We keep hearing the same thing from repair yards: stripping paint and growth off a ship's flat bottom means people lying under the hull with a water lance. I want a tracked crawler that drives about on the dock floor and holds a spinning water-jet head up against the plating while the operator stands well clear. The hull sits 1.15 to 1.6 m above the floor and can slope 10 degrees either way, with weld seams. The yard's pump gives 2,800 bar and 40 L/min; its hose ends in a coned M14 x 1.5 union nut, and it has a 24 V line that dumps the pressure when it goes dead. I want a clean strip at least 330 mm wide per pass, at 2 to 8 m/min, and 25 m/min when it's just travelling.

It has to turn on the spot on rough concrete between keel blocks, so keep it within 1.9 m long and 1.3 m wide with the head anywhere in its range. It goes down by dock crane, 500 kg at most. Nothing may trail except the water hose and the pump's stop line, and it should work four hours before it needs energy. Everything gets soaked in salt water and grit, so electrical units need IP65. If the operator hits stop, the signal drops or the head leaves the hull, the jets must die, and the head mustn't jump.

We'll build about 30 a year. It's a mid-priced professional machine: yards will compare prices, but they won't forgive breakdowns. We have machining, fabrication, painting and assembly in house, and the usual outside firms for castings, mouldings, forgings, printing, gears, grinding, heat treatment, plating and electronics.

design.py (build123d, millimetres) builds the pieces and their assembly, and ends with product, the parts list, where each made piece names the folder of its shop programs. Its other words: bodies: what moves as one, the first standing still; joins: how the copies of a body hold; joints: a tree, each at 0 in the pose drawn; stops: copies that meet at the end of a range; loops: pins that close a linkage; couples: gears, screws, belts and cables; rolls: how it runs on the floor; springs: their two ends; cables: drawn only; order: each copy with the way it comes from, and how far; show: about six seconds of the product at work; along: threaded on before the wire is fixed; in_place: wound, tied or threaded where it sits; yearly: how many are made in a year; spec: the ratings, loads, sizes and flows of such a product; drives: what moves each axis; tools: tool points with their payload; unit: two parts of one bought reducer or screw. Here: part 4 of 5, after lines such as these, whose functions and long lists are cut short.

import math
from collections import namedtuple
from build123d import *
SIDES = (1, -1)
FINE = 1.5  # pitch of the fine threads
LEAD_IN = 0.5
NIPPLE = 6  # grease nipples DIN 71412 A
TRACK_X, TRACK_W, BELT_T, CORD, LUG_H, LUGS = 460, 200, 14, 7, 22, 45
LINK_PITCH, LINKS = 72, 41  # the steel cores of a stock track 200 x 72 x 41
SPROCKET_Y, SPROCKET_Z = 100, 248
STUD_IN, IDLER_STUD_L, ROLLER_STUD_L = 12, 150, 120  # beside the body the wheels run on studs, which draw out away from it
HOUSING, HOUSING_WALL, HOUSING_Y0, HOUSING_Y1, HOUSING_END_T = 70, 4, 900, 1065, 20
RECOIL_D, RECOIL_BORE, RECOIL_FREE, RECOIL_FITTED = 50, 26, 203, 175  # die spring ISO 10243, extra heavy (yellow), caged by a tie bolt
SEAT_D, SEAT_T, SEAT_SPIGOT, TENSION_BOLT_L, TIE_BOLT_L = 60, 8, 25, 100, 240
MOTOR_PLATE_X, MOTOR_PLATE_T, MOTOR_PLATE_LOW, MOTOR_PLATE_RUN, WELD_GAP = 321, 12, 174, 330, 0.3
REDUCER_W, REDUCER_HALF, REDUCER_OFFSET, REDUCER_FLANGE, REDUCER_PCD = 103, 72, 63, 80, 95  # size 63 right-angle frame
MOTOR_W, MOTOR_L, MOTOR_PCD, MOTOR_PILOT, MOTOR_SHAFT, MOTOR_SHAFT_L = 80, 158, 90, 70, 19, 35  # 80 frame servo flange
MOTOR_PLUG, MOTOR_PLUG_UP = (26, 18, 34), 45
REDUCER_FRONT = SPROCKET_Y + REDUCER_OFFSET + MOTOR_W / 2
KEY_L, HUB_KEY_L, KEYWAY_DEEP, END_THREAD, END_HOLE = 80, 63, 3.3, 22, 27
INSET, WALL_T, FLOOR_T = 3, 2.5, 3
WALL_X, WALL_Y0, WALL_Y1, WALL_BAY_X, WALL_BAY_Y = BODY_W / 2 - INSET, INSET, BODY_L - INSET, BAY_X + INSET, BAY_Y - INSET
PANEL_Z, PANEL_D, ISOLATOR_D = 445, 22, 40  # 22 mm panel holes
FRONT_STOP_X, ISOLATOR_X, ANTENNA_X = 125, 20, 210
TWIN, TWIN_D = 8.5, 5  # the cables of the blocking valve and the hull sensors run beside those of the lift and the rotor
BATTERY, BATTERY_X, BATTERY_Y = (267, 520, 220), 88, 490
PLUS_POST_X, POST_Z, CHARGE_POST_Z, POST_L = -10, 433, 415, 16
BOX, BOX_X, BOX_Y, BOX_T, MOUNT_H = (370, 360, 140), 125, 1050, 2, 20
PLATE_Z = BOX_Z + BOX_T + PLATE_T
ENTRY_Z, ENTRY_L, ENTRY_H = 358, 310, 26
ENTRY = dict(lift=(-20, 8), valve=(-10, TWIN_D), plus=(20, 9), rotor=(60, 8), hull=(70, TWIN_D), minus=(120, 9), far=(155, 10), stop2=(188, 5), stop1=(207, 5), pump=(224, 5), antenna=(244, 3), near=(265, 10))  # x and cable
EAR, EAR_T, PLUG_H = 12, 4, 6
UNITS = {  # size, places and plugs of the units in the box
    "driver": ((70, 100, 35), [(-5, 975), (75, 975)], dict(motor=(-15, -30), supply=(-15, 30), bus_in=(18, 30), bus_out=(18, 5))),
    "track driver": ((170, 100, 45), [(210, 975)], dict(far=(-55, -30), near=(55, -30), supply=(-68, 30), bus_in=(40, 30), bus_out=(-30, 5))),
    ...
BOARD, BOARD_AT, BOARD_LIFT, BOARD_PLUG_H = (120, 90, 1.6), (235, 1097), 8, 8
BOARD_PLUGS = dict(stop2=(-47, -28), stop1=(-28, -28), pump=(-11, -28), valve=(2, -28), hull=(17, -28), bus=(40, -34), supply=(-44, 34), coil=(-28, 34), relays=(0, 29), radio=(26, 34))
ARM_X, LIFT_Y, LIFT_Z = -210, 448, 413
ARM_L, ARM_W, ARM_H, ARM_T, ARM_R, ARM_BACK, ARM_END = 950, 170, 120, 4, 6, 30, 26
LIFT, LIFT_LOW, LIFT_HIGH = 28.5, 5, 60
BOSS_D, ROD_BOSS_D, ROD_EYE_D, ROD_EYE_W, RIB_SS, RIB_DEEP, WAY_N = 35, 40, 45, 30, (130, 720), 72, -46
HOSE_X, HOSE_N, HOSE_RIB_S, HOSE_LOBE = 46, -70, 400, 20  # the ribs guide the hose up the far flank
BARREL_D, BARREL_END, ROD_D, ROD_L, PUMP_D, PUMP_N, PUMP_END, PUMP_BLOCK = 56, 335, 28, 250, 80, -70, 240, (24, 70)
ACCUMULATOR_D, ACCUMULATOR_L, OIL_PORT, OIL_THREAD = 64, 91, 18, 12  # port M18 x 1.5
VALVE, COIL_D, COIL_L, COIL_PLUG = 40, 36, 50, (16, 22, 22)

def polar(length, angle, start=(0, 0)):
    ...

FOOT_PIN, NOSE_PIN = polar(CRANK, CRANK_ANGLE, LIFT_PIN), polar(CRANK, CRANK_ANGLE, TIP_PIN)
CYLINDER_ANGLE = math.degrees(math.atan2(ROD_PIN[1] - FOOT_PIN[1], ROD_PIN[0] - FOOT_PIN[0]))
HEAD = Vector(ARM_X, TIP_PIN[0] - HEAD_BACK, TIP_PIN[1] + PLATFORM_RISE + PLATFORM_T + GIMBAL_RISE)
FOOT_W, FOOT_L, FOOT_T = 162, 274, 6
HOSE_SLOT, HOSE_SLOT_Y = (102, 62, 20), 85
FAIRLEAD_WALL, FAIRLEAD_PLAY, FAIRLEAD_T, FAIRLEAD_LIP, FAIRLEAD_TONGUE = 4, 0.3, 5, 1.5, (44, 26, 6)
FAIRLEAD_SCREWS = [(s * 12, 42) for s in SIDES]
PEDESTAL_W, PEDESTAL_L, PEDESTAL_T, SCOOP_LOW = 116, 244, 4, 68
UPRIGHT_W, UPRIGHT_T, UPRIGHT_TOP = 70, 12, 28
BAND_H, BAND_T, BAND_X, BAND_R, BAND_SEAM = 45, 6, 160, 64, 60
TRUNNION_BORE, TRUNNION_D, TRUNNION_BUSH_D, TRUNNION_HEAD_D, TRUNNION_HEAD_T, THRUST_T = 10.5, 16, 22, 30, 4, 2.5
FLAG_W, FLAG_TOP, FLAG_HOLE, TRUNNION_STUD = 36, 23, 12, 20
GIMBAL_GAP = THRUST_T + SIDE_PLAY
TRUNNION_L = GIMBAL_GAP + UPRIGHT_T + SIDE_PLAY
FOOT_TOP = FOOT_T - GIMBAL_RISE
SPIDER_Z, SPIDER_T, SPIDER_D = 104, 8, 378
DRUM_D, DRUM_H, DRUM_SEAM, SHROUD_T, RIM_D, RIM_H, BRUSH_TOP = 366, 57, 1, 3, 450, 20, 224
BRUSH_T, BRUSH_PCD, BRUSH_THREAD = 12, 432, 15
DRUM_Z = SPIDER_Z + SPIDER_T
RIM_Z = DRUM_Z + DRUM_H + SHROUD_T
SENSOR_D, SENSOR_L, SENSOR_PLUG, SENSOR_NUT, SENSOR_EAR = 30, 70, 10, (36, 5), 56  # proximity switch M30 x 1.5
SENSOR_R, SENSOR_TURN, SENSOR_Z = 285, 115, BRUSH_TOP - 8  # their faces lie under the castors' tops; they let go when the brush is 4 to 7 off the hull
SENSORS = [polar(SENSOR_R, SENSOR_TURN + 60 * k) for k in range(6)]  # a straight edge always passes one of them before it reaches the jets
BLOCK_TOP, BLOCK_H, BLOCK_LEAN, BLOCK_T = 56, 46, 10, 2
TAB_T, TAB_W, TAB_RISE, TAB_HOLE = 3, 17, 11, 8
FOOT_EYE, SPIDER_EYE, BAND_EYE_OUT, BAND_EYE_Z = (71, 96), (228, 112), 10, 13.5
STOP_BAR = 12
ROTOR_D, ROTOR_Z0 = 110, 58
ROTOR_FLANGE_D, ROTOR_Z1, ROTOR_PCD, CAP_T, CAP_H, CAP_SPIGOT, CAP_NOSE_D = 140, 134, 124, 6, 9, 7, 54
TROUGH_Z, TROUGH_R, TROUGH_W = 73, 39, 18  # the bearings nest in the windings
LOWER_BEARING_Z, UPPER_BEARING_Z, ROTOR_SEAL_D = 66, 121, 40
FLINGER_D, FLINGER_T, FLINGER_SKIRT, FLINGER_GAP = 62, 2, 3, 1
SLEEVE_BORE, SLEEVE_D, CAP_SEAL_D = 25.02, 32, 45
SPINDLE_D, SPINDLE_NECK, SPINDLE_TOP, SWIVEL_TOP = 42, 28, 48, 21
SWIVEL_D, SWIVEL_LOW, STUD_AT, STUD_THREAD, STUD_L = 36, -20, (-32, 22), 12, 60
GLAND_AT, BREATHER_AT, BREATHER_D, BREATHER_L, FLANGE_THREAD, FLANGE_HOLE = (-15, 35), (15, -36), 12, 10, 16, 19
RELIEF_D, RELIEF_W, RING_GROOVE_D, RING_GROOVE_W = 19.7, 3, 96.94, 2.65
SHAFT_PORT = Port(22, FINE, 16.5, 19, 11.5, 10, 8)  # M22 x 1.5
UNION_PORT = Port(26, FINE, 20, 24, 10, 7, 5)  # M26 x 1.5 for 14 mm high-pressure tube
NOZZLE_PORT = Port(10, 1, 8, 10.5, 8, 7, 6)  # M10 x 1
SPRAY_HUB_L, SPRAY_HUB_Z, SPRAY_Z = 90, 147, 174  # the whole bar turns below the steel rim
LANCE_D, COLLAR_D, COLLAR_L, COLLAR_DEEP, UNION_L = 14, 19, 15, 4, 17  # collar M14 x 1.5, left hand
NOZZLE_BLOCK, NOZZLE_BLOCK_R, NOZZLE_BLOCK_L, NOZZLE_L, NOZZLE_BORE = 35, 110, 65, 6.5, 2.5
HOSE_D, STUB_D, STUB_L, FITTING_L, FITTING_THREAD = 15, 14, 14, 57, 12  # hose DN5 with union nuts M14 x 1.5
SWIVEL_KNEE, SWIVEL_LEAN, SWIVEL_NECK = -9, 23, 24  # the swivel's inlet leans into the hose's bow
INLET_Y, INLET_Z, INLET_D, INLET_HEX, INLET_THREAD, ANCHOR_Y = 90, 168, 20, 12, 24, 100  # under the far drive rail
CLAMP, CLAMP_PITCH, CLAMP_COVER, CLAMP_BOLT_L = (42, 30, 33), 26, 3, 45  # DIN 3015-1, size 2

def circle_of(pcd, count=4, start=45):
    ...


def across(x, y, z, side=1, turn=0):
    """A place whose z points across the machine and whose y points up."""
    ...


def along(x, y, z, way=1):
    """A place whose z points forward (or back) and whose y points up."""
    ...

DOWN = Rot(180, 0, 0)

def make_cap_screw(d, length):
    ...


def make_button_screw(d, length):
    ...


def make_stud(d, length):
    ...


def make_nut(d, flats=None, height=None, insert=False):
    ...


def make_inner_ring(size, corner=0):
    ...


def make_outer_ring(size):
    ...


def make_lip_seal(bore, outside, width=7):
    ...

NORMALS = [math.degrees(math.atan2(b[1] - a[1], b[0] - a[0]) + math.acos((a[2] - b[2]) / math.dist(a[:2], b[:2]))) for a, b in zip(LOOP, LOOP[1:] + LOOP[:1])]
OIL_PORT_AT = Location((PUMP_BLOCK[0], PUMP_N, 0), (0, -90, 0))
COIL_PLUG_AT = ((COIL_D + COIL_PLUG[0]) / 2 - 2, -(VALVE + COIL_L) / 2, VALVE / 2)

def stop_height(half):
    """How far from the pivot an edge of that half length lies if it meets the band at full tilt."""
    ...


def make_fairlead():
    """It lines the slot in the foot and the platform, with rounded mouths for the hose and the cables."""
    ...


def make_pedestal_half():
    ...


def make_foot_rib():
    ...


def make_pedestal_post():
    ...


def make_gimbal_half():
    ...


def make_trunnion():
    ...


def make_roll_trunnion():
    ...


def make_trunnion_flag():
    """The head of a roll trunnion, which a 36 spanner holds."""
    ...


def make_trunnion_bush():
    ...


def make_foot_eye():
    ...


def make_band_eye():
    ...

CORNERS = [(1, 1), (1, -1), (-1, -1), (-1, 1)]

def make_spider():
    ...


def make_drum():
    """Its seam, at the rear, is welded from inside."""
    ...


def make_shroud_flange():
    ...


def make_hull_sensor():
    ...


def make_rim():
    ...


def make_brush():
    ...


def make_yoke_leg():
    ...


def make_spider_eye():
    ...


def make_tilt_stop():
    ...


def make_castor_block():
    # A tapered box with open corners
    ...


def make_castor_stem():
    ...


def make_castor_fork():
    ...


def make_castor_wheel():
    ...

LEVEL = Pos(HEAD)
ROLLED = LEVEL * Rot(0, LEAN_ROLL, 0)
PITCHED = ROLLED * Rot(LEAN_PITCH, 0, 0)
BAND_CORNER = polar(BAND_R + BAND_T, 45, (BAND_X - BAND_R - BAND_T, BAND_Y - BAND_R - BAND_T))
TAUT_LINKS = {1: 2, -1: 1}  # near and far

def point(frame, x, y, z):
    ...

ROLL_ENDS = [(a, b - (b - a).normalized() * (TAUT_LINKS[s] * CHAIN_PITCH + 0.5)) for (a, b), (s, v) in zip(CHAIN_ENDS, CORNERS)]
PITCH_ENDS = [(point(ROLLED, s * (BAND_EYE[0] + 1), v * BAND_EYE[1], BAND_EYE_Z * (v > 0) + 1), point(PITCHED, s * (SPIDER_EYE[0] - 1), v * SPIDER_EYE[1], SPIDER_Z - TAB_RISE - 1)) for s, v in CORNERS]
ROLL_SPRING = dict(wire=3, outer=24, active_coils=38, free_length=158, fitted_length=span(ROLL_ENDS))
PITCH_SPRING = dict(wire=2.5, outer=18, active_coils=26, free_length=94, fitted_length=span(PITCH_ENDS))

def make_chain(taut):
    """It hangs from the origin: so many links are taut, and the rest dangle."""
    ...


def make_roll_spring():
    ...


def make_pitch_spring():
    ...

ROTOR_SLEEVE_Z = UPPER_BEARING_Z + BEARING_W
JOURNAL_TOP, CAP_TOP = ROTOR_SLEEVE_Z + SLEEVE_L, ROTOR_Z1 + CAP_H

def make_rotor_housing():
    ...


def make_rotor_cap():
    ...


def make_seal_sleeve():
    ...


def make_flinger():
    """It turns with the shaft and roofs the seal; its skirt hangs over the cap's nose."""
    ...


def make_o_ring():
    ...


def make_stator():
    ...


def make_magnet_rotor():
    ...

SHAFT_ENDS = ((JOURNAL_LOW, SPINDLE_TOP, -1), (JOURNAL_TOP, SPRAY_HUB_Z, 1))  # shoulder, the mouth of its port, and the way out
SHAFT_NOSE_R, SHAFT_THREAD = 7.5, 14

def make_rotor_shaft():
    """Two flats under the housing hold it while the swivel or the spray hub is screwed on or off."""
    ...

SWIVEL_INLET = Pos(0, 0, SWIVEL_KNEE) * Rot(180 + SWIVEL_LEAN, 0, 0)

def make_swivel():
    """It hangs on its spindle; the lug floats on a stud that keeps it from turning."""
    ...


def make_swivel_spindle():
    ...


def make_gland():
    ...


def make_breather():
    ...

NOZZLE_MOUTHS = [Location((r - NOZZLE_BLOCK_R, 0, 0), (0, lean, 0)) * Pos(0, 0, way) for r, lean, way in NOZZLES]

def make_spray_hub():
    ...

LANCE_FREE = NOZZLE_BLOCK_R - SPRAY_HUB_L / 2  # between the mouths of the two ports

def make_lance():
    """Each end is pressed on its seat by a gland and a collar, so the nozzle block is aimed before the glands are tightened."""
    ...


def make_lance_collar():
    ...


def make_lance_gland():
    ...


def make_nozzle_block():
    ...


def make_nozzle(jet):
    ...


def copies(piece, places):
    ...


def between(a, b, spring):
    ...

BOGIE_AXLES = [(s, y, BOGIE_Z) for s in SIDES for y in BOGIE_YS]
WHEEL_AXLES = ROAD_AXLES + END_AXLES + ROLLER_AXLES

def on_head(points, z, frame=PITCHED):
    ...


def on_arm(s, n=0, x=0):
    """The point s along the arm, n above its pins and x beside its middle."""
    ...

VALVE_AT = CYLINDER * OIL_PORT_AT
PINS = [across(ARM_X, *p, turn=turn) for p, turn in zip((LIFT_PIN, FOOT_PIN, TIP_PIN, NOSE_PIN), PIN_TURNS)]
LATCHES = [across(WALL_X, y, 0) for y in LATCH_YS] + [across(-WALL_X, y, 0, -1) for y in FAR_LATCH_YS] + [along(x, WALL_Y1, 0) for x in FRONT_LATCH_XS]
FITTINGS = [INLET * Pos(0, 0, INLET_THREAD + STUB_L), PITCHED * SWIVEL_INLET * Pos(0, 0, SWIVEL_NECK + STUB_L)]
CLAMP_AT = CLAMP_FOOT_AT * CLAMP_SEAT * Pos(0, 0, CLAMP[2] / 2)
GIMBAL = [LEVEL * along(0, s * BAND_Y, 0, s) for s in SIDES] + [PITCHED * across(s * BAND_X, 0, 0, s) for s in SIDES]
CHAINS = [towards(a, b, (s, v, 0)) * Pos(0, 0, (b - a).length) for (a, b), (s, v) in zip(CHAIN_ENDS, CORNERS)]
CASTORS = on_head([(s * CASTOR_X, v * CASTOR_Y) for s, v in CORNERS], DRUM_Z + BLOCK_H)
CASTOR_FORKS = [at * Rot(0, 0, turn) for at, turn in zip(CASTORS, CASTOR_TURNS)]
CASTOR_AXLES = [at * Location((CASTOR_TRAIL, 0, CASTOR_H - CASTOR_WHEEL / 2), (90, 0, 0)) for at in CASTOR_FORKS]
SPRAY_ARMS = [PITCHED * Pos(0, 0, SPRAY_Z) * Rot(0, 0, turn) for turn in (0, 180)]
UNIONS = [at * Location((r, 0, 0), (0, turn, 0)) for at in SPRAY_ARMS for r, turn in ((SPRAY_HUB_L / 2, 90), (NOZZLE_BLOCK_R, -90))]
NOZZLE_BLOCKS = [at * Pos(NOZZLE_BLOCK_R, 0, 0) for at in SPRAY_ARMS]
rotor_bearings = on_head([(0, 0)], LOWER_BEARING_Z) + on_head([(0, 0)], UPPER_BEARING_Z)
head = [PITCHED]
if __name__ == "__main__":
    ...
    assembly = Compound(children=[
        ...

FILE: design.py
        *copies(make_fairlead(), on_head([(0, 0)], FOOT_TOP, LEVEL)),  # Fairlead
        *copies(make_button_screw(5, 10), on_head(FAIRLEAD_SCREWS, FOOT_TOP + FAIRLEAD_T, LEVEL)),  # Fairlead screw
        *copies(make_pedestal_half(), [at * Rot(0, 0, turn) for at in on_head([(0, 0)], FOOT_TOP, LEVEL) for turn in (0, 180)]),  # Pedestal half
        *copies(make_foot_rib(), [LEVEL * across(s * PEDESTAL_W / 2, 0, FOOT_TOP, s) for s in SIDES]),  # Foot rib
        *copies(make_pedestal_post(), [at * Pos(0, 0, GIMBAL_GAP) for at in GIMBAL[:2]]),  # Pedestal post
        *copies(make_foot_eye(), [LEVEL * along(s * FOOT_EYE[0], v * FOOT_EYE[1] - TAB_T / 2, FOOT_TOP) for s, v in CORNERS]),  # Foot eye
        *copies(make_gimbal_half(), [ROLLED * Rot(0, 0, turn) for turn in (0, 180)]),  # Gimbal half
        *copies(make_band_eye(), [ROLLED * Plane((s * BAND_CORNER[0], v * BAND_CORNER[1], 0), x_dir=(s, v, 0), z_dir=(v, -s, 0)).location * Pos(0, 0, -TAB_T / 2) for s, v in CORNERS]),  # Band eye
        *copies(make_trunnion_bush(), [at * Pos(0, 0, GIMBAL_GAP) for at in GIMBAL]),  # Trunnion bush
        *copies(make_roll_trunnion(), GIMBAL[:2]),  # Roll trunnion
        *copies(make_trunnion_flag(), [at * Pos(0, 0, TRUNNION_L) for at in GIMBAL[:2]]),  # Trunnion flag
        *copies(make_trunnion(), GIMBAL[2:]),  # Trunnion
        *copies(make_button_screw(10, 40), [at * Pos(0, 0, TRUNNION_L + TRUNNION_HEAD_T) for at in GIMBAL[2:]]),  # Trunnion screw
        *copies(make_nut(10, insert=True), [at * Pos(0, 0, -BAND_T) * DOWN for at in GIMBAL] + [at * Pos(0, 0, -BLOCK_T) * DOWN for at in CASTORS]),  # Lock nut
        *copies(make_spider(), on_head([(0, 0)], SPIDER_Z)),  # Spider
        *copies(make_drum(), on_head([(0, 0)], DRUM_Z)),  # Drum
        *copies(make_shroud_flange(), on_head([(0, 0)], RIM_Z - SHROUD_T)),  # Shroud flange
        *copies(make_rim(), on_head([(0, 0)], RIM_Z)),  # Rim
        *copies(make_yoke_leg(), [at * Pos(0, 0, GIMBAL_GAP) for at in GIMBAL[2:]]),  # Yoke leg
        *copies(make_tilt_stop(), [PITCHED * along(s * (BAND_X + GIMBAL_GAP - STOP_BAR / 2), 0, stop_height(UPRIGHT_W / 2) + STOP_BAR / 2) for s in SIDES]),  # Tilt stop
        *copies(make_spider_eye(), [PITCHED * along(s * SPIDER_EYE[0], v * SPIDER_EYE[1] - TAB_T / 2, SPIDER_Z) * Rot(0, 0, 180) for s, v in CORNERS]),  # Spider eye
        *copies(make_castor_block(), CASTORS),  # Castor block
        *copies(make_castor_stem(), CASTORS),  # Castor stem
        *copies(make_castor_fork(), CASTOR_FORKS),  # Castor fork
        *copies(make_castor_wheel(), CASTOR_AXLES),  # Castor wheel
        *copies(make_brush(), on_head([(0, 0)], RIM_Z)),  # Brush
        *copies(make_button_screw(5, 16), [at * DOWN for at in on_head(circle_of(BRUSH_PCD, 6, 0), RIM_Z - SHROUD_T)]),  # Brush screw
        *copies(make_hull_sensor(), on_head(SENSORS, SENSOR_Z)),  # Hull sensor
        *copies(make_nut(SENSOR_D, *SENSOR_NUT), on_head(SENSORS, RIM_Z) + on_head(SENSORS, RIM_Z - SHROUD_T - SENSOR_NUT[1])),  # Sensor nut
        *copies(make_chain(TAUT_LINKS[1]), CHAINS[:2]),  # Near chain
        *copies(make_chain(TAUT_LINKS[-1]), CHAINS[2:]),  # Far chain
        *copies(make_roll_spring(), [between(*ends, ROLL_SPRING) for ends in ROLL_ENDS]),  # Roll spring

        *copies(make_pitch_spring(), [between(*ends, PITCH_SPRING) for ends in PITCH_ENDS]),  # Pitch spring
        *copies(make_rotor_housing(), head),  # Rotor housing
        *copies(make_rotor_cap(), head),  # Rotor cap
        *copies(make_o_ring(), on_head([(0, 0)], ROTOR_Z1 - CAP_SPIGOT + 3.325)),  # Cap O-ring
        *copies(make_cap_screw(6, 20), on_head(circle_of(ROTOR_PCD), ROTOR_Z1 + CAP_T) + [at * DOWN for at in on_head(circle_of(ROTOR_PCD, 4, 0), SPIDER_Z)]),  # Rotor screw
        *copies(make_stator(), head),  # Rotor motor stator
        *copies(make_magnet_rotor(), head),  # Rotor motor magnets
        *copies(make_rotor_shaft(), head),  # Rotor shaft
        *copies(make_inner_ring(6005), rotor_bearings),  # Rotor bearing inner
        *copies(make_outer_ring(6005), rotor_bearings),  # Rotor bearing outer
        *copies(make_lip_seal(25, ROTOR_SEAL_D), on_head([(0, 0)], ROTOR_Z0 + LEAD_IN)),  # Rotor seal
        *copies(make_seal_sleeve(), on_head([(0, 0)], ROTOR_SLEEVE_Z)),  # Seal sleeve
        *copies(make_lip_seal(SLEEVE_D, CAP_SEAL_D), [PITCHED * Pos(0, 0, CAP_TOP) * DOWN]),  # Cap seal
        *copies(make_flinger(), on_head([(0, 0)], CAP_TOP + FLINGER_GAP)),  # Flinger
        *copies(make_breather(), [at * DOWN for at in on_head([BREATHER_AT], ROTOR_Z0)]),  # Breather
        *copies(make_stud(8, STUD_L), on_head([STUD_AT], ROTOR_Z0 + STUD_THREAD)),  # Torque stud
        *copies(make_nut(8), [at * DOWN for at in on_head([STUD_AT], ROTOR_Z0)]),  # Stud nut
        *copies(make_swivel(), head),  # Swivel
        *copies(make_swivel_spindle(), head),  # Swivel spindle
        *copies(make_gland(), [at * DOWN for at in on_head([GLAND_AT], ROTOR_Z0)]),  # Gland
        *copies(make_spray_hub(), head),  # Spray hub
        *copies(make_lance(), [at * Location((NOZZLE_BLOCK_R - LANCE_FREE / 2, 0, 0), (0, 90, 0)) for at in SPRAY_ARMS]),  # Lance
        *copies(make_lance_gland(), UNIONS),  # Lance gland
        *copies(make_lance_collar(), UNIONS),  # Lance collar
        *copies(make_nozzle_block(), NOZZLE_BLOCKS),  # Nozzle block
        *copies(make_nozzle(0.6), [at * NOZZLE_MOUTHS[0] for at in NOZZLE_BLOCKS]),  # Inner nozzle
        *copies(make_nozzle(0.7), [at * NOZZLE_MOUTHS[1] for at in NOZZLE_BLOCKS]),  # Outer nozzle
    ])


# ---------------------------------------------------------------- the product
X, Y, Z = [1, 0, 0], [0, 1, 0], [0, 0, 1]
NEG_X, NEG_Y, NEG_Z = [-1, 0, 0], [0, -1, 0], [0, 0, -1]
GREY, SILVER, ORANGE, DARK = "#aaa597 paint", "#a4a8aa paint", "#e2531f paint", "#2b3a3d paint"
STEEL, SHEET, STAINLESS = "mild steel S235", "steel DC01", "stainless steel 304"


def n(name, *numbers):
    return [f"{name}-{k}" for k in numbers or (1,)]


def first(name, count):
    return n(name, *range(1, count + 1))


def ones(*names):
    return [f"{name}-1" for name in names]


def made(material, finish, *names, **more):
    return {name: {"folder": name.lower().replace(" ", "_"), "material": material, "finish": finish, **more} for name in names}


def bought(what, material, finish, grams, **more):
    return {"bought": what, "material": material, "finish": finish, "grams": grams, **more}


def thread(male, d, pitch, start, end):
    return {"male": male, "d": d, "pitch": pitch, "from": list(start), "to": list(end)}


def axial(male, d, z0, z1, pitch=FINE, at=(0, 0)):
    return thread(male, d, pitch, (*at, z0), (*at, z1))


def joined(how, ones_, others):
    """Joins each copy of the first list to its share of the second."""
    return [[a, others[k * len(others) // len(ones_)], how] for k, a in enumerate(ones_)]


def hinge(name, on, at, axis=X, **more):
    return {"name": name, "type": "hinge", "on": on, "moves": name, "at": list(at), "axis": list(axis), **more}


def put(names, way=None, travel=60):
    return {"put": names, "from": list(way), "travel": travel} if way else {"put": names}


def each(names, way, travel=60):
    return [put([name], way, travel) for name in names]


def group(name, *steps):
    return {"group": name, "steps": list(steps)}


def way_of(place, sign=1):
    return list(Plane(place).z_dir * sign)


SIDE_NAMES = ("near", "far")
WHEELS = first("Road wheel", 8) + first("End wheel", 6) + first("Carrier roller", 2)
AXLES = first("Road axle", 8) + first("End axle", 6) + first("Roller axle", 2)
AXLE_SPACERS = first("Road spacer", 16) + first("End spacer", 12) + first("Roller spacer", 4)
AXLE_BOLTS = first("Bogie bolt", 8) + [copy for k in (1, 2) for copy in n("End bolt", 2 * k - 1, 2 * k) + n("Idler stud", k)] + first("Roller bolt", 2)
INNER_NUTS = dict(zip(first("Idler stud", 2) + first("Roller bolt", 2), first("Axle nut", 4)))
AXLE_NUTS = n("Cap nut", *range(1, 9), *range(13, 21))
WHEEL_NAMES = [f"{side} road wheel {k}" for side in SIDE_NAMES for k in (1, 2, 3, 4)] + [f"{side} {which}" for side in SIDE_NAMES for which in ("rear wheel", "front wheel", "idler")] + [f"{side} roller" for side in SIDE_NAMES]
BOGIES = [f"{side} {end} bogie" for side in SIDE_NAMES for end in ("rear", "front")]
WHEEL_ON = [bogie for bogie in BOGIES for _ in SIDES] + [on for side in SIDE_NAMES for on in ("frame", "frame", f"{side} tensioner")] + ["frame"] * 2
HEAD_UP, HEAD_DOWN, BAND_UP, HEAD_X, HEAD_NEG_X = way_of(PITCHED), way_of(PITCHED, -1), way_of(ROLLED), way_of(GIMBAL[2]), way_of(GIMBAL[3])
CHAIN_COPIES = first("Near chain", 2) + first("Far chain", 2)
ARM_UP, ARM_DOWN, ARM_AHEAD = ([0, *polar(1, LIFT + turn)] for turn in (90, -90, 0))


def axle_parts(body):
    return [copy for k, on in enumerate(WHEEL_ON) if on == body for copy in [AXLES[k], AXLE_BOLTS[k], AXLE_NUTS[k], *AXLE_SPACERS[2 * k:2 * k + 2], *n("Wheel bearing inner", 2 * k + 1, 2 * k + 2), INNER_NUTS.get(AXLE_BOLTS[k])] if copy]


def bearing(name, k):
    return [f"{name} bearing outer-{k}", f"{name} bearing inner-{k}"]


def wheel_steps(k):
    s = WHEEL_AXLES[k][0]
    build = group(WHEEL_NAMES[k], put([WHEELS[k]]), put(bearing("Wheel", 2 * k + 1), (s, 0, 0), 40), put([AXLES[k]], (-s, 0, 0), 130), put(bearing("Wheel", 2 * k + 2), (-s, 0, 0), 60),
                  put([AXLE_SPACERS[2 * k]], (s, 0, 0), 40), put([AXLE_SPACERS[2 * k + 1]], (-s, 0, 0), 40))
    way = Y if "idler" in WHEEL_NAMES[k] else Z if "roller" in WHEEL_NAMES[k] else NEG_Z
    inner = [put([INNER_NUTS[AXLE_BOLTS[k]]], (-s, 0, 0), 30)] if AXLE_BOLTS[k] in INNER_NUTS else []
    washer = [put(n("Roller washer", 1 + (s < 0)), (s, 0, 0), 30)] if "roller" in WHEEL_NAMES[k] else []
    return [build, put(["@" + WHEEL_NAMES[k]], way, 140), put([AXLE_BOLTS[k]], (s if inner else -s, 0, 0), 160), *washer, put([AXLE_NUTS[k]], (s, 0, 0), 30), *inner]


def bogie_steps(k):
    s = BOGIE_AXLES[k][0]
    return [put(n("Grease nipple", k + 1), NEG_Z, 20), put(n("Bush", 2 * k + 1), X, 25), put(n("Bush", 2 * k + 2), NEG_X, 25), put(n("Bogie pivot", k + 1), (s, 0, 0), 130), put(n("Rocker", 2 * k + 1), X, 20), put(n("Rocker", 2 * k + 2), NEG_X, 20),
            put(n("Pivot washer", 2 * k + 2), (-s, 0, 0), 10), put(n("Pivot bolt", k + 1), (-s, 0, 0), 170), put(n("Pivot washer", 2 * k + 1), (s, 0, 0), 20), put(n("Cap nut", k + 9), (s, 0, 0), 30)]


def tensioner_steps(k):
    name = f"{SIDE_NAMES[k - 1]} fork"
    return [group(name, put(n("Fork web", k)), put(n("Slider", k), NEG_Y), put(n("Fork plate", 2 * k - 1), X), put(n("Fork plate", 2 * k), NEG_X), put(n("Recoil spring", k), NEG_Y, 170), put(n("Spring seat", k), NEG_Y, 50),
                  put(n("Tie bolt", k), NEG_Y, 260), put(n("Tie nut", k), Y, 70)),
            put(["@" + name], Y, 200)]


def drive_steps(k):
    s, side, four = SIDES[k - 1], SIDE_NAMES[k - 1], range(4 * k - 3, 4 * k + 1)
    out, keyed = (s, 0, 0), (0, *polar(1, NORMALS[3]))
    return [group(f"{side} geared motor", put(n("Reducer", k) + n("Reducer output", k) + n("Reducer input", k)), put(n("Track motor", k) + n("Motor shaft", k), Z), put(n("Motor screw", *four), Z, 160)),
            put([f"@{side} geared motor"], Z, 340),
            group(f"{side} carrier", put(n("Bearing carrier", k)), put(bearing("Drive", k), out, 40), put(n("Circlip", k), out, 20), put(n("Drive shaft", k), (-s, 0, 0), 200), put(n("Drive seal", k), out, 90),
                  put(n("Drive sleeve", k), out, 90), put(n("Key", k) + n("Hub key", k), keyed, 20)),
            put([f"@{side} carrier"], out, 300), put(n("Carrier screw", *four), out, 130), put(n("Sprocket hub", k), out, 100), put(n("Sprocket", k), out, 100),
            put(n("Sprocket screw", *four), out, 40), put(n("Shaft washer", k), out, 30), put(n("Sprocket screw", 8 + k), out, 40)]


def pin_steps(k):
    near = [put(n("Pin washer", k - 2), X, 20), put(n("Pin bolt", k - 2), X, 30)] if k > 2 else []
    return [put(n("Pivot pin", k), NEG_X, 220), put(n("Pin plate", k), Plane(PINS[k - 1]).x_dir, 10), put(n("Plate bolt", 2 * k - 1, 2 * k), NEG_X, 30), *near]


def pin_parts(*numbers):
    return [copy for k in numbers for step in pin_steps(k) for copy in step["put"]]


def trunnion_steps(k):
    out, nut = way_of(GIMBAL[k - 1]), {"put": n("Lock nut", k), "path": [way_of(GIMBAL[k - 1], -20), [0, 0, 60 if k < 3 else -120]]}
    if k < 3:
        return [group(f"trunnion {k}", put(n("Roll trunnion", k)), put(n("Trunnion flag", k), out, 10)), put([f"@trunnion {k}"], out, 50), nut]
    return [put(n("Trunnion", k - 2), out, 30), put(n("Trunnion screw", k - 2), out, 50), nut]


def lance_steps(k):
    out, back = (HEAD_X, HEAD_NEG_X) if k == 1 else (HEAD_NEG_X, HEAD_X)
    return [group(f"lance {k}", put(n("Lance", k)), put(n("Lance gland", 2 * k - 1), back), put(n("Lance collar", 2 * k - 1), back, 30), put(n("Lance gland", 2 * k), out), put(n("Lance collar", 2 * k), out, 30)),
            put([f"@lance {k}"], out), put(n("Nozzle block", k), out), put(n("Inner nozzle", k), HEAD_UP, 20), put(n("Outer nozzle", k), way_of(NOZZLE_BLOCKS[k - 1] * NOZZLE_MOUTHS[1]), 20)]


def laid(body, corners, radius):
    """The points of a cable that follows these corners in bends of that radius."""
    corners = [Vector(p) for p in corners]
    ways = [(b - a).normalized() for a, b in zip(corners, corners[1:])]
    points = [(corners[0], ways[0])]
    for p, a, b in zip(corners[1:], ways, ways[1:]):
        back = radius * math.tan(math.radians(a.get_angle(b)) / 2)
        points += [(p - a * back, a), (p + b * back, b)]
    return [[body, list(p), list(way)] for p, way in points + [(corners[-1], ways[-1])]]


def plug(unit, name, k=0):
    if unit == "board":
        return (BOARD_AT[0] + BOARD_PLUGS[name][0], BOARD_AT[1] + BOARD_PLUGS[name][1], PLATE_Z + BOARD_LIFT + BOARD[2] + BOARD_PLUG_H)
    size, places, plugs = UNITS[unit]
    return (places[k][0] + plugs[name][0], places[k][1] + plugs[name][1], PLATE_Z + size[2] + PLUG_H)


def cable(d, corners, *more, finish="black rubber", bend=3.3):
    return {"d": d, "finish": finish, "through": laid("frame", corners, bend * d) + [[body, list(p), list(way)] for body, p, way in more]}


def jumper(d, a, b, finish="black rubber"):
    top = max(a[2], b[2]) + 3.5 * d + 2
    return cable(d, [a, (*a[:2], top), (*b[:2], top), b], finish=finish)


def from_box(name, start, y, corners, *more, **finish):
    """A cable from its plug out through the entry plate to y, and on."""
    x, d = ENTRY[name]
    return cable(d, [start, (x, start[1], ENTRY_Z), (x, y, ENTRY_Z), *corners], *more, **finish)


def beside(name, start, z, corners, *more):
    """A thin cable that crosses the box at the height z, and leaves it beside a motor's cable."""
    x, d = ENTRY[name]
    return cable(d, [start, (*start[:2], z), (x, start[1], z), (x, BOX_Y - 70, z), (x, BOX_Y - 140, ENTRY_Z), *corners], *more, finish="grey rubber")


def up_the_arm(x):
    return [("arm", on_arm(s, WAY_N, x), ARM_AHEAD) for s in (RIB_SS[0] - 30, RIB_SS[0] + 30, RIB_SS[1] - 30, RIB_SS[1] + 30)] + [
        ("platform", (ARM_X + x - 16, HEAD.Y + HOSE_SLOT_Y + 12, HEAD.Z + FOOT_TOP + z), Z) for z in (-30, 10)]


def sensor_lead(k):
    """From one hull sensor's tee plug to the next, between the drum and the castor blocks."""
    end, r = SENSOR_Z - SENSOR_L - SENSOR_PLUG, DRUM_D / 2 + 18
    low = end - 16
    corners = [(SENSOR_R, 1.2, end), (SENSOR_R, 1.2, low), (r, 20, low), (r, 40, low), (SENSOR_R, 58.8, low), (SENSOR_R, 58.8, end)]
    return {"d": 4, "finish": "grey rubber", "through": laid("head pitch", [point(PITCHED, *polar(out, SENSOR_TURN + 60 * k + turn), z) for out, turn, z in corners], 13.2)}


def hose():
    """The clamp holds it 7 clear of the bay's wall and the rear cross tube; it passes both hose ribs, and bows round the tip pin into the fairlead."""
    ends = [point(at, 0, 0, FITTING_L) for at in FITTINGS]
    clamped = [("frame", point(CLAMP_AT, 0, s * CLAMP[1] / 2, 0), Plane(CLAMP_AT).y_dir) for s in (-1, 1)]
    points = [*clamped, ("arm", on_arm(RIB_SS[0], HOSE_N, -HOSE_X), (-0.1, *polar(1, LIFT + 7))), ("arm", on_arm(HOSE_RIB_S, HOSE_N, -HOSE_X), (0, *polar(1, LIFT - 10))),
              ("arm", on_arm(745, -150, -15), (0.1, *polar(1, LIFT))), ("platform", (ARM_X + 12, HEAD.Y + HOSE_SLOT_Y + 8, HEAD.Z + FOOT_TOP - FOOT_T), (0, *polar(1, 94)))]
    points = [("frame", ends[0], Y), *points, ("head pitch", ends[1], way_of(FITTINGS[1], -1))]
    return {"d": HOSE_D, "finish": "#30363c rubber", "through": [[body, list(p), list(way)] for body, p, way in points]}


BATTERY_FRONT, BATTERY_REAR = BATTERY_Y + BATTERY[1] / 2 + POST_L, BATTERY_Y - BATTERY[1] / 2 - POST_L
MOTOR_X, MOTOR_PLUG_Y, MOTOR_PLUG_Z = MOTOR_PLATE_X - REDUCER_W / 2, REDUCER_FRONT + MOTOR_PLUG[1] / 2, SPROCKET_Z + REDUCER_FLANGE + MOTOR_PLUG_UP - MOTOR_PLUG[2] / 2
LANE_X, NEAR_LANE_X, LANE_Z, UPPER_Z, STOP_LANE_Z, PUMP_LANE_Z = -86, 330, 285, 457, 474, 483  # along the walls, clear of the battery and of the box's cover
ISOLATOR_STUD = (ISOLATOR_X - 14.5, WALL_Y1 - 38)
CYLINDER_AHEAD = (0, *polar(1, CYLINDER_ANGLE))
PUMP_PLUG = (ARM_X + PUMP_D / 2 + 1, *polar(PUMP_N, CYLINDER_ANGLE + 90, polar(sum(PUMP_BLOCK) / 2, CYLINDER_ANGLE, FOOT_PIN)))
VALVE_PLUG = point(VALVE_AT * Pos(COIL_PLUG_AT), COIL_PLUG[0] / 2, 0, 0)

RATIO, THRUST = 60, 10000
REDUCER = f"right-angle hypoid reducer, size 63, {RATIO}:1, 180 N m, 300 N m peak, hollow bore 25"
MOTOR = "brushless servo motor 48 V 750 W, 2.4 N m, 3000 rpm, with brake and encoder, IP65"
ACTUATOR = "electro-hydraulic cylinder 48 V 600 W, 10 kN, bore 45, stroke 170, with load-holding, relief and hand lowering valves, accumulator port, pressure and stroke sensors, limit switches, self-lubricating eyes"
SWIVEL = "high-pressure swivel 3800 bar, 1500 rpm, coned port M22 x 1.5, angled inlet M14 x 1.5"
ROLLER_BEARING = "sealed spherical roller bearing 22206, 30 x 62 x 25, 60 kN static"
LATCH = "weld-on toggle latch 22 x 54"

product = {
    "name": "Tracked water-blasting crawler",
    "yearly": 30,
    "pieces": {
        **made(STEEL, GREY, "Side frame", "Rear cross tube", "Front cross tube", "Tower rail", "Drive rail", "Tower cheek", "Lug", "Roller post",
               "Tension housing", "Slider", "Fork web", "Fork plate", "Rocker", "Inlet bracket", "Clamp foot"),
        **made(STEEL, GREY, "Tension end", threads=[axial(False, 16, 0, HOUSING_END_T, 2)]),
        **made("structural steel S355", GREY, "Motor plate", "Drive cross tube", "Bogie boss", "Strut", "Strut lip"),
        **made(STEEL, "#6d6f6e paint", "Corner plate"),
        **made(STEEL, "zinc steel", "Spring seat", "Battery strap", "Mounting plate", "Road spacer", "End spacer", "Roller spacer", "Pin plate"),
        **made("steel C45", "zinc steel", "Road axle", "End axle", "Roller axle"),
        **made("steel C45", "#1e1e22 paint", "End wheel", "Bearing carrier", "Sprocket hub"),
        **made("wear steel 450 HB", "#1e1e22 paint", "Sprocket"),
        **made("alloy steel 42CrMo4", "blackened steel", "Drive shaft"),
        **made("alloy steel 42CrMo4", "nickel", "Bogie pivot", "Pivot pin", "Rod pin"),
        **made("steel C45", "#a8192b paint", "Road wheel"),
        **made("acetal (POM)", "black plastic", "Carrier roller"),
        **made("phosphor bronze", "bronze", "Bush"),
        **made(SHEET, ORANGE, "Floor", "Outer wall", "Bay wall", "Notch", "Lid"),
        **made(STEEL, ORANGE, "Battery stop"),
        **made(SHEET, "light grey paint", "Control box", "Box cover"),
        **made(STEEL, "light grey paint", "Box rim"),
        **made("foam", "black rubber", "Box gasket"),  # closed-cell EPDM sponge
        **made("FR4", "green", "Control board"),
        **made("structural steel S355", SILVER, "Arm", "Arm boss", "Rod boss", "Arm rib", "Hose rib", "Link", "Link eye"),
        **made(STEEL, "#94938e paint", "Platform", "Tip cheek", "Far tip cheek"),
        **made(STEEL, "#2a2b2b paint", "Gusset", "Apron", "Link spacer"),
        **made(STEEL, DARK, "Pedestal foot", "Pedestal half", "Foot rib", "Pedestal post", "Foot eye", "Gimbal half", "Band eye"),
        **made(STAINLESS, DARK, "Spider", "Drum", "Shroud flange", "Rim", "Yoke leg", "Tilt stop", "Spider eye", "Castor block", "Trunnion flag"),
        **made(STAINLESS, "blackened steel", "Trunnion"),
        **made(STAINLESS, DARK, "Roll trunnion", threads=[axial(True, 10, -4, -TRUNNION_STUD)]),
        **made(STAINLESS, "stainless steel", "Flinger"),
        **made("stainless steel 420", "stainless steel", "Seal sleeve", "Drive sleeve"),
        **made("acetal (POM)", "black plastic", "Trunnion bush"),
        **made("PA12", "black plastic", "Fairlead"),
        **made(STAINLESS, "stainless steel", "Roll spring", "Pitch spring"),
        **made("aluminium 6061-T6", "#2b3a3d anodised aluminium", "Rotor housing", threads=[axial(False, 8, ROTOR_Z0, TROUGH_Z, 1.25, STUD_AT)]),
        **made("aluminium 6061-T6", "#2b3a3d anodised aluminium", "Rotor cap"),
        # At 2800 bar their plain bores carry 540 to 680 MPa, and the edges where two bores meet 720 to 970 before honing. Those edges are rounded by abrasive flow,
        # and each spray bar is autofrettaged and proof-tested at 4200 bar, which leaves them in compression
        **made("stainless steel 420", "stainless steel", "Rotor shaft", threads=[axial(True, SHAFT_PORT.d, shoulder + way * RELIEF_W, mouth + way * SHAFT_THREAD) for shoulder, mouth, way in SHAFT_ENDS]),
        **made("stainless steel 420", "stainless steel", "Spray hub", threads=[axial(False, SHAFT_PORT.d, SPRAY_HUB_Z, SPRAY_HUB_Z + SHAFT_PORT.thread)]),
        **made("stainless steel 420", "stainless steel", "Nozzle block", "Lance"),
        # Cap nuts, set screws and the screws of the drives, the pins and the head go in with threadlocker; the water joints, the sliders and the struts' seats are greased
        **{name: {"bought": size, "finish": "stainless steel"} for name, size in {
            "Corner bolt": "ISO4017 M8x16", "Corner washer": "ISO7089 M8", "Tension bolt": "ISO4017 M16x100", "Tension nut": "ISO4032 M16", "Bogie bolt": "ISO4017 M12x150", "End bolt": "ISO4017 M12x130", "Roller bolt": f"ROD M12x{ROLLER_STUD_L}",
            "Idler stud": f"ROD M12x{IDLER_STUD_L}", "Axle nut": "ISO7040 M12", "Tie bolt": f"ISO4017 M16x{TIE_BOLT_L}", "Tie nut": "ISO7040 M16", "Plate bolt": "ISO4017 M8x16",
            "Pivot bolt": "ISO4017 M12x160", "Roller washer": "ISO7089 M12", "Clamp bolt": f"ISO4017 M6x{CLAMP_BOLT_L}", "Fairlead screw": "ISO7380 M5x10",
            "Cap nut": "DIN1587 M12", "Motor screw": "ISO4762 M5x20", "Carrier screw": "ISO4762 M8x35", "Sprocket screw": "ISO4762 M10x25", "Floor screw": "ISO4762 M8x12", "Strap screw": "ISO4762 M8x20",
            "Strap nut": "ISO7040 M8", "Mount nut": "ISO7040 M6", "Cover screw": "ISO7380 M5x12", "Unit screw": "ISO4762 M4x8", "Board screw": "ISO4762 M3x6", "Set screw": "ISO4026 M6x8",
            "Pin washer": "ISO7089 M12", "Pin bolt": "ISO4017 M12x20", "Foot screw": "ISO4762 M8x16", "Lock nut": "ISO7040 M10", "Brush screw": "ISO7380 M5x16",
            "Rotor screw": "ISO4762 M6x20", "Foot washer": "ISO7089 M8", "Torque stud": f"ROD M8x{STUD_L}", "Stud nut": "ISO4032 M8"}.items()},
        **{f"{name} bearing {which}": {"bought": f"BEARING {size}"} for name, size in (("Wheel", 6204), ("Rotor", 6005)) for which in ("inner", "outer")},
        **{f"Drive bearing {which}": bought(ROLLER_BEARING, "bearing steel 100Cr6", "steel", grams) for which, grams in (("inner", 110), ("outer", 230))},
        "Trunnion screw": {"bought": "ISO7380 M10x40", "finish": "blackened steel"},
        **{f"{side} chain": bought("chain DIN 5685 A 4 x 19, four links and a quick link", "stainless steel 316", "stainless steel", 30) for side in ("Near", "Far")},
        "Cap O-ring": {"bought": "ORING 97x2"},
        "Gland": {"bought": "GLAND M16", "finish": "black plastic"},
        "Track": bought(f"rubber track {TRACK_W} x {LINK_PITCH} x {LINKS}, chevron tread, steel cores and cords", "rubber NR", "#232228 rubber", 30000),
        "Lifting eye": bought("weld-on lifting eye 72 x 40, 1.2 t", STEEL, GREY, 380),
        "Hose anchor": bought("weld-on lifting eye 72 x 40, 1.2 t", STEEL, GREY, 380),  # takes the drag of the pump's hose and its whip check
        "Tube cap": bought("ribbed tube cap 80 x 40", "LDPE", "#3a3c3e plastic", 22),
        "Recoil spring": bought(f"die spring ISO 10243 extra heavy {RECOIL_D} x {RECOIL_FREE}, 187 N/mm, ground ends", "spring steel", "#e0b020 paint", 1400),
        "Key": bought(f"parallel key DIN 6885 A 8 x 7 x {KEY_L}", "steel C45", "steel", 34),
        "Hub key": bought(f"parallel key DIN 6885 A 8 x 7 x {HUB_KEY_L}", "steel C45", "steel", 27),
        "Pivot washer": bought("heavy washer 13 x 28 x 4", STAINLESS, "stainless steel", 15),
        "Clamp half": bought(f"clamp half DIN 3015-1 size 2, ribbed bore {HOSE_D}", "PP", "#2e6b45 plastic", 10),
        "Clamp cover": bought("cover plate DIN 3015-1 size 2", STAINLESS, "stainless steel", 28),
        "Circlip": bought("circlip DIN 472 62 x 2", "spring steel", "blackened steel", 13, flexible=True),
        "Grease nipple": bought("grease nipple DIN 71412 A M6", STAINLESS, "stainless steel", 3, threads=[axial(True, NIPPLE, 0, -5, 1)]),
        "Shaft washer": bought("shaft end washer 10.5 x 40 x 4", STEEL, "zinc steel", 37),
        "Drive seal": bought("shaft seal 38 x 62 x 7", "rubber NBR", "black rubber", 20),
        "Rotor seal": bought("shaft seal 25 x 40 x 7, stainless spring", "rubber NBR", "black rubber", 8),  # both of the rotor's seals turn their lips to the water
        "Cap seal": bought("shaft seal 32 x 45 x 7, stainless spring", "rubber NBR", "black rubber", 9),
        "Breather": bought("breather drain plug M12 x 1.5, IP66", "stainless steel 316", "stainless steel", 6, threads=[axial(True, BREATHER_D, 0, -BREATHER_L)]),
        "Reducer": bought(REDUCER, "aluminium A380", "#2a2b2b paint", 5000,
                          threads=[axial(False, 8, s * REDUCER_W / 2, s * (REDUCER_W / 2 - 16), 1.25, p) for p in circle_of(REDUCER_PCD) for s in SIDES]
                          + [thread(False, 5, 0.8, (REDUCER_FLANGE, REDUCER_OFFSET + v, u), (REDUCER_FLANGE - 14, REDUCER_OFFSET + v, u)) for u, v in circle_of(MOTOR_PCD)]),
        "Reducer output": bought(REDUCER, "case-hardening steel 16MnCr5", "steel", 1800),
        "Reducer input": bought(REDUCER, "case-hardening steel 16MnCr5", "steel", 500),
        "Track motor": bought(MOTOR, "aluminium 6061-T6", "black paint", 2800),
        "Motor shaft": bought(MOTOR, "steel C45", "steel", 850),
        "Latch": bought(LATCH, SHEET, ORANGE, 18),
        "Latch lever": bought(LATCH, SHEET, ORANGE, 18),
        "Latch loop": bought(LATCH, STEEL, "#d8603a paint", 5),
        "Keeper": bought("weld-on latch button 12 x 8", STEEL, ORANGE, 4),
        "Lid seal": bought("self-adhesive EPDM sponge strip 12 x 8", "foam", "black rubber", 65),
        "Strap pad": bought("self-adhesive EPDM sponge strip 40 x 6", "foam", "black rubber", 10),
        "Cover spacer": bought("spacer 5.3 x 8 x 4", STAINLESS, "stainless steel", 1),
        "Stop button": bought("emergency stop button 22 mm, 2 NC, 24 V 3 A, IP67", "PC", "red plastic", 60, threads=[axial(True, PANEL_D, 0, -14)]),
        "Antenna": bought("puck antenna 433 MHz, IP67", "ASA", "black plastic", 60, threads=[axial(True, PANEL_D, 0, -14)]),
        "Isolator": bought("battery isolator switch 48 V 150 A, IP67", "PA6-GF30", "red plastic", 220, threads=[axial(True, ISOLATOR_D, 0, -14)]),
        "Pump socket": bought("keyed panel socket 2-pole 24 V 5 A, small bayonet, with cap, IP67", "PA6-GF30", "black plastic", 30, threads=[axial(True, PANEL_D, 0, -14)]),
        "Charge socket": bought("keyed touch-proof panel socket 2-pole and pilot, 60 V 25 A, with cap, IP67", "PA6-GF30", "blue plastic", 35, threads=[axial(True, PANEL_D, 0, -14)]),
        "Panel nut": bought("lock nut M22 x 1.5", "PA6-GF30", "black plastic", 3, threads=[axial(False, PANEL_D, 0, 5)]),
        "Isolator nut": bought("lock nut M40 x 1.5", "PA6-GF30", "black plastic", 6, threads=[axial(False, ISOLATOR_D, 0, 6)]),
        "Water inlet": bought("high-pressure bulkhead coupling M20 x 1.5, two stubs M14 x 1.5 with 60 degree seats, 4000 bar", "stainless steel 316", "blackened steel", 135,
                              threads=[axial(True, INLET_D, 0, INLET_THREAD), axial(True, STUB_D, INLET_THREAD, INLET_THREAD + STUB_L)]),  # the rear stub takes the pump's hose
        "Hose fitting": bought("crimped hose end DN5, 58 degree cone, union nut M14 x 1.5, 4000 bar", "stainless steel 316", "stainless steel", 130, threads=[axial(False, STUB_D, -FITTING_THREAD, 0)]),
        "Inlet nut": bought("bulkhead nut M20 x 1.5", "stainless steel 316", "blackened steel", 22, threads=[axial(False, INLET_D, 0, 9)]),
        **{f"{name} cable grommet": bought(f"slit grommet for a 26 hole in {t} mm, two ways, 8 and {TWIN_D}", "rubber EPDM", "black rubber", 5) for name, t in (("Wall", WALL_T), ("Rib", ARM_T))},
        "Rib hose grommet": bought(f"slit grommet 18 x 26 x {ARM_T}", "rubber EPDM", "black rubber", 4),
        "Battery": bought("LiFePO4 battery 48 V 100 Ah, with two handles, protection board, thermistor, 125 A main fuse, and a 25 A charge port that only the charger's pilot switches on, IP65", "ABS", "#20242a plastic", 45000),
        "Mount seal": bought("bonded sealing washer 6.2 x 16 x 1.5, EPDM face", STAINLESS, "stainless steel", 2),
        "Rubber mount": bought("rubber mount 20 x 20, two studs M6", "rubber NR", "black rubber", 25, threads=[axial(True, 6, 0, -16, 1), axial(True, 6, MOUNT_H, MOUNT_H + 16, 1)]),
        "Cable entry": bought("membrane cable entry plate, 12 ways, IP66", "TPE", "grey plastic", 110),
        "Motor driver": bought("motor driver 48 V 20 A, 40 A peak, sensor inputs, safe torque off, RS-485", "aluminium 6063-T6", "black anodised aluminium", 350),
        "Track driver": bought("two-channel servo driver 48 V 2 x 25 A, 2 x 50 A peak, brake outputs, safe torque off, RS-485", "aluminium 6063-T6", "black anodised aluminium", 1200),
        "Fuse holder": bought("fuse holder with fuses 100 A and 5 A, 80 V", "PBT-GF30 V0", "black plastic", 150),
        "Distribution block": bought("distribution block 2-pole 160 A, with branch fuses 50 A, 25 A and 25 A", "PBT-GF30 V0", "grey plastic", 220),
        "Contactor": bought("contactor 48 V 150 A, coil 24 V 6 W, mirror contact", "PBT-GF30 V0", "black plastic", 430),
        "Converter": bought("DC converter 48 V to 24 V 5 A", "aluminium A380", "aluminium", 280),
        "Radio receiver": bought("safety radio receiver 433 MHz, 24 V, serial output, two monitored stop relays 4 A, a reset relay and a jets relay, PL d", "ABS", "yellow plastic", 150),
        "Board spacer": bought("hexagon spacer M3 x 8, male and female", "brass C360", "brass", 1.5, threads=[axial(True, 3, 0, -3.5, 0.5), axial(False, 3, BOARD_LIFT, BOARD_LIFT - 6, 0.5)]),

        "Lift cylinder": bought(ACTUATOR, STEEL, "black paint", 9000, threads=[thread(False, OIL_PORT, FINE, OIL_PORT_AT.position, point(OIL_PORT_AT, 0, 0, -OIL_THREAD - 3))]),
        "Blocking valve": bought("2/2 seat valve, normally closed, tight both ways, coil 24 V 8 W, 210 bar, IP67, in an anodised body with damping orifice, adjustable stud and port M18 x 1.5", "aluminium 6061-T6", "black anodised aluminium", 450,
                                 threads=[axial(True, OIL_PORT, 0, -OIL_THREAD), axial(False, OIL_PORT, VALVE, VALVE - OIL_THREAD - 3)]),
        "Accumulator": bought("diaphragm accumulator 0.075 l, 250 bar, precharged to 22 bar, M18 x 1.5", STEEL, "black paint", 700, threads=[axial(True, OIL_PORT, 0, -OIL_THREAD)]),
        "Cylinder rod": bought(ACTUATOR, "steel C45", "chrome", 1400),
        "Castor stem": bought("swivel castor 50, stem M10", STAINLESS, "stainless steel", 50, threads=[axial(True, 10, 0, -16)]),
        "Castor fork": bought("swivel castor 50, stem M10", STAINLESS, "#3b484b paint", 110),
        "Castor wheel": bought("swivel castor 50, stem M10", "TPU", "#34363f plastic", 45),
        "Brush": bought("ring strip brush 450 x 52, nylon bristles", "PA6", "#15191a plastic", 650, threads=[axial(False, 5, 0, BRUSH_THREAD, 0.8, p) for p in circle_of(BRUSH_PCD, 6, 0)]),
        "Hull sensor": bought("fail-safe inductive proximity switch M30 x 1.5, range 15, 24 V, PNP output 200 mA, input for linking in series, tee plug, PL d, IP69K", "stainless steel 316", "#2b3a3d paint", 150, threads=[axial(True, SENSOR_D, -1, -SENSOR_L)]),
        "Sensor nut": bought("lock nut M30 x 1.5", "stainless steel 316", "blackened steel", 16, threads=[axial(False, SENSOR_D, 0, SENSOR_NUT[1])]),
        "Rotor motor stator": bought("frameless torque motor 100 x 38, 48 V 520 W, 5 N m, with Hall sensors", "electrical steel M270-35A", "copper", 1500),
        "Rotor motor magnets": bought("frameless torque motor 100 x 38, 48 V 520 W, 5 N m, with Hall sensors", STEEL, "steel", 480),
        "Swivel": bought(SWIVEL, "stainless steel 316", "stainless steel", 350, threads=[thread(True, STUB_D, FINE, *[point(SWIVEL_INLET, 0, 0, SWIVEL_NECK + z) for z in (0, STUB_L)])]),
        "Swivel spindle": bought(SWIVEL, "stainless steel 420", "stainless steel", 170, threads=[axial(False, SHAFT_PORT.d, SPINDLE_TOP, SPINDLE_TOP - SHAFT_PORT.thread)]),
        "Lance gland": bought("gland M26 x 1.5 for 14 mm high-pressure tube, 4000 bar", "stainless steel 316", "stainless steel", 80, threads=[axial(True, UNION_PORT.d, 2, -UNION_L)]),
        "Lance collar": bought("collar M14 x 1.5 left hand for 14 mm high-pressure tube, 4000 bar", "stainless steel 316", "stainless steel", 16, threads=[axial(False, LANCE_D, -COLLAR_DEEP, -COLLAR_DEEP - COLLAR_L)]),
        **{name: bought(f"sapphire nozzle {jet} mm, M10 x 1 with 58 degree cone, 3000 bar", "stainless steel 316", "stainless steel", 5, threads=[axial(True, NOZZLE_PORT.d, 0, -NOZZLE_L, NOZZLE_PORT.pitch)])
           for name, jet in (("Inner nozzle", 0.6), ("Outer nozzle", 0.7))},
    },
    "bodies": {
        "frame": first("Side frame", 2),
        **{f"{side} drive": [f"{name}-{k}" for name in ("Drive shaft", "Reducer output", "Drive bearing inner", "Drive sleeve", "Sprocket hub", "Sprocket", "Shaft washer", "Key", "Hub key")] + n("Sprocket screw", *range(4 * k - 3, 4 * k + 1), 8 + k)
           for k, side in enumerate(SIDE_NAMES, 1)},
        **{f"{side} motor": n("Motor shaft", k) + n("Reducer input", k) for k, side in enumerate(SIDE_NAMES, 1)},
        **{f"{side} tensioner": n("Slider", k) + n("Fork web", k) + n("Fork plate", 2 * k - 1, 2 * k) + axle_parts(f"{side} tensioner") for k, side in enumerate(SIDE_NAMES, 1)},
        **{bogie: n("Rocker", 2 * k - 1, 2 * k) + n("Bogie pivot", k) + n("Pivot bolt", k) + n("Pivot washer", 2 * k - 1, 2 * k) + n("Cap nut", 8 + k) + axle_parts(bogie) for k, bogie in enumerate(BOGIES, 1)},
        **{name: [WHEELS[k], *n("Wheel bearing outer", 2 * k + 1, 2 * k + 2)] for k, name in enumerate(WHEEL_NAMES)},
        **{f"latch {name} {k}": n(f"Latch {name}", k) for k in range(1, len(LATCHES) + 1) for name in ("lever", "loop")},
        "arm": ones("Arm", "Rod pin", "Hose rib") + n("Grease nipple", 5, 6) + [copy for name in ("Arm boss", "Rod boss", "Arm rib", "Rib hose grommet", "Rib cable grommet", "Set screw") for copy in first(name, 2)] + n("Bush", 9, 10, 11, 12),
        **{f"{side} link": n("Link", k) + n("Link eye", 2 * k - 1, 2 * k) + n("Grease nipple", 5 + 2 * k, 6 + 2 * k) + n("Bush", *range(9 + 4 * k, 13 + 4 * k)) for k, side in enumerate(SIDE_NAMES, 1)},
        "cylinder": ones("Lift cylinder", "Blocking valve", "Accumulator"),
        "rod": ones("Cylinder rod"),
        "platform": ones("Platform", "Apron", "Link spacer", "Pedestal foot", "Fairlead", "Tip cheek", "Far tip cheek") + [copy for name in ("Gusset", "Pedestal half", "Foot rib", "Pedestal post", "Trunnion bush", "Fairlead screw") for copy in first(name, 2)]
        + pin_parts(3, 4) + first("Foot screw", 4) + first("Foot washer", 4) + first("Foot eye", 4) + first("Roll spring", 4),
        "head roll": CHAIN_COPIES + [copy for name in ("Gimbal half", "Roll trunnion", "Trunnion flag", "Trunnion", "Trunnion screw") for copy in first(name, 2)]
        + [copy for name in ("Band eye", "Lock nut", "Pitch spring") for copy in first(name, 4)],
        "head pitch": ones("Spider", "Drum", "Shroud flange", "Rim", "Brush", "Rotor housing", "Rotor cap", "Cap O-ring", "Rotor motor stator", "Swivel", "Gland", "Torque stud", "Stud nut", "Rotor seal", "Cap seal", "Breather")
        + n("Hose fitting", 2) + first("Yoke leg", 2) + first("Tilt stop", 2) + first("Rotor bearing outer", 2) + n("Trunnion bush", 3, 4) + first("Spider eye", 4) + first("Castor block", 4) + first("Castor stem", 4)
        + n("Lock nut", 5, 6, 7, 8) + first("Brush screw", 6) + first("Rotor screw", 8) + first("Hull sensor", 6) + first("Sensor nut", 12),
        "rotor": ones("Rotor shaft", "Rotor motor magnets", "Swivel spindle", "Spray hub", "Flinger", "Seal sleeve") + [copy for name in ("Rotor bearing inner", "Lance", "Nozzle block", "Inner nozzle", "Outer nozzle") for copy in first(name, 2)]
        + first("Lance gland", 4) + first("Lance collar", 4),
        **{f"castor {k}": n("Castor fork", k) for k in range(1, 5)},
        **{f"castor wheel {k}": n("Castor wheel", k) for k in range(1, 5)},
    },
    "joins": [
        # Chassis, tensioner forks, body, arm, links, platform, pedestal and gimbal are MIG welded, the box and the shroud TIG welded
        *[[tube, frame, "weld"] for tube in ones("Rear cross tube", "Front cross tube", "Drive cross tube") for frame in first("Side frame", 2)],
        *joined("weld", first("Tension housing", 2), ones("Front cross tube")),  # a 4 mm fillet across the top and down both sides of each tube end keeps the side frames upright
        *[[rail, tube, "weld"] for rail in first("Tower rail", 2) for tube in ones("Rear cross tube", "Front cross tube")],
        *[[plate_, tube, "weld"] for plate_ in first("Motor plate", 2) for tube in ones("Rear cross tube", "Drive cross tube")],
        *joined("weld", first("Drive rail", 2) + n("Lug", 5, 6), ones("Drive cross tube")),
        *joined("weld", ones("Hose anchor", "Inlet bracket"), n("Drive rail", 2)),
        *joined("weld", first("Lug", 4), first("Drive rail", 2) + first("Motor plate", 2)),
        *joined("weld", n("Lug", 7, 8, 9, 10), ones("Rear cross tube", "Front cross tube")),
        *joined("weld", first("Tower cheek", 2), first("Tower rail", 2)),
        *[join for name, count in (("Strut", 4), ("Roller post", 4), ("Tension housing", 2), ("Lifting eye", 4), ("Bogie boss", 4)) for join in joined("weld", first(name, count), first("Side frame", 2))],
        *joined("weld", first("Strut lip", 4), first("Strut", 4)),
        ["Clamp foot-1", "Rear cross tube-1", "weld"],
        *joined("weld", first("Tension end", 2), first("Tension housing", 2)),
        *joined("weld", first("Slider", 2), first("Fork web", 2)),
        *joined("weld", first("Fork plate", 4), first("Fork web", 2)),
        *joined("weld", ones("Outer wall", "Bay wall", "Notch") + first("Battery stop", 2), ones("Floor")),
        *joined("weld", ones("Bay wall", "Notch") + first("Latch", 6), ones("Outer wall")),
        *joined("weld", n("Latch", 7, 8), ones("Bay wall")),
        *joined("weld", first("Keeper", 8), ones("Lid")),
        ["Box rim-1", "Control box-1", "weld"],
        *joined("weld", first("Arm boss", 2) + first("Rod boss", 2) + first("Arm rib", 2) + ones("Hose rib"), ones("Arm")),
        *joined("weld", first("Link eye", 4), first("Link", 2)),
        *joined("weld", ones("Tip cheek", "Far tip cheek") + first("Gusset", 2), ones("Platform")),
        *joined("weld", first("Gusset", 2), ones("Tip cheek", "Far tip cheek")),
        *joined("weld", first("Gusset", 2), ones("Apron")),
        *joined("weld", first("Pedestal half", 2) + first("Foot rib", 2) + first("Pedestal post", 2) + first("Foot eye", 4), ones("Pedestal foot")),
        *joined("weld", first("Trunnion flag", 2), first("Roll trunnion", 2)),
        *joined("weld", first("Pedestal post", 2), first("Pedestal half", 2)),
        ["Pedestal half-1", "Pedestal half-2", "weld"],
        ["Gimbal half-1", "Gimbal half-2", "weld"],
        *joined("weld", first("Band eye", 4), first("Gimbal half", 2)),
        *joined("linked", CHAIN_COPIES, first("Band eye", 4)),
        *joined("weld", ones("Drum") + first("Yoke leg", 2) + first("Spider eye", 4) + first("Castor block", 4), ones("Spider")),
        *joined("weld", ones("Drum", "Rim"), ones("Shroud flange")),
        *joined("weld", first("Tilt stop", 2), first("Yoke leg", 2)),
        *joined("press", first("Wheel bearing outer", 32), WHEELS),
        *joined("press", first("Bush", 8), first("Bogie boss", 4)),
        *joined("press", n("Bush", 9, 10, 11, 12), first("Arm boss", 2)),
        *joined("press", n("Bush", *range(13, 21)), first("Link eye", 4)),
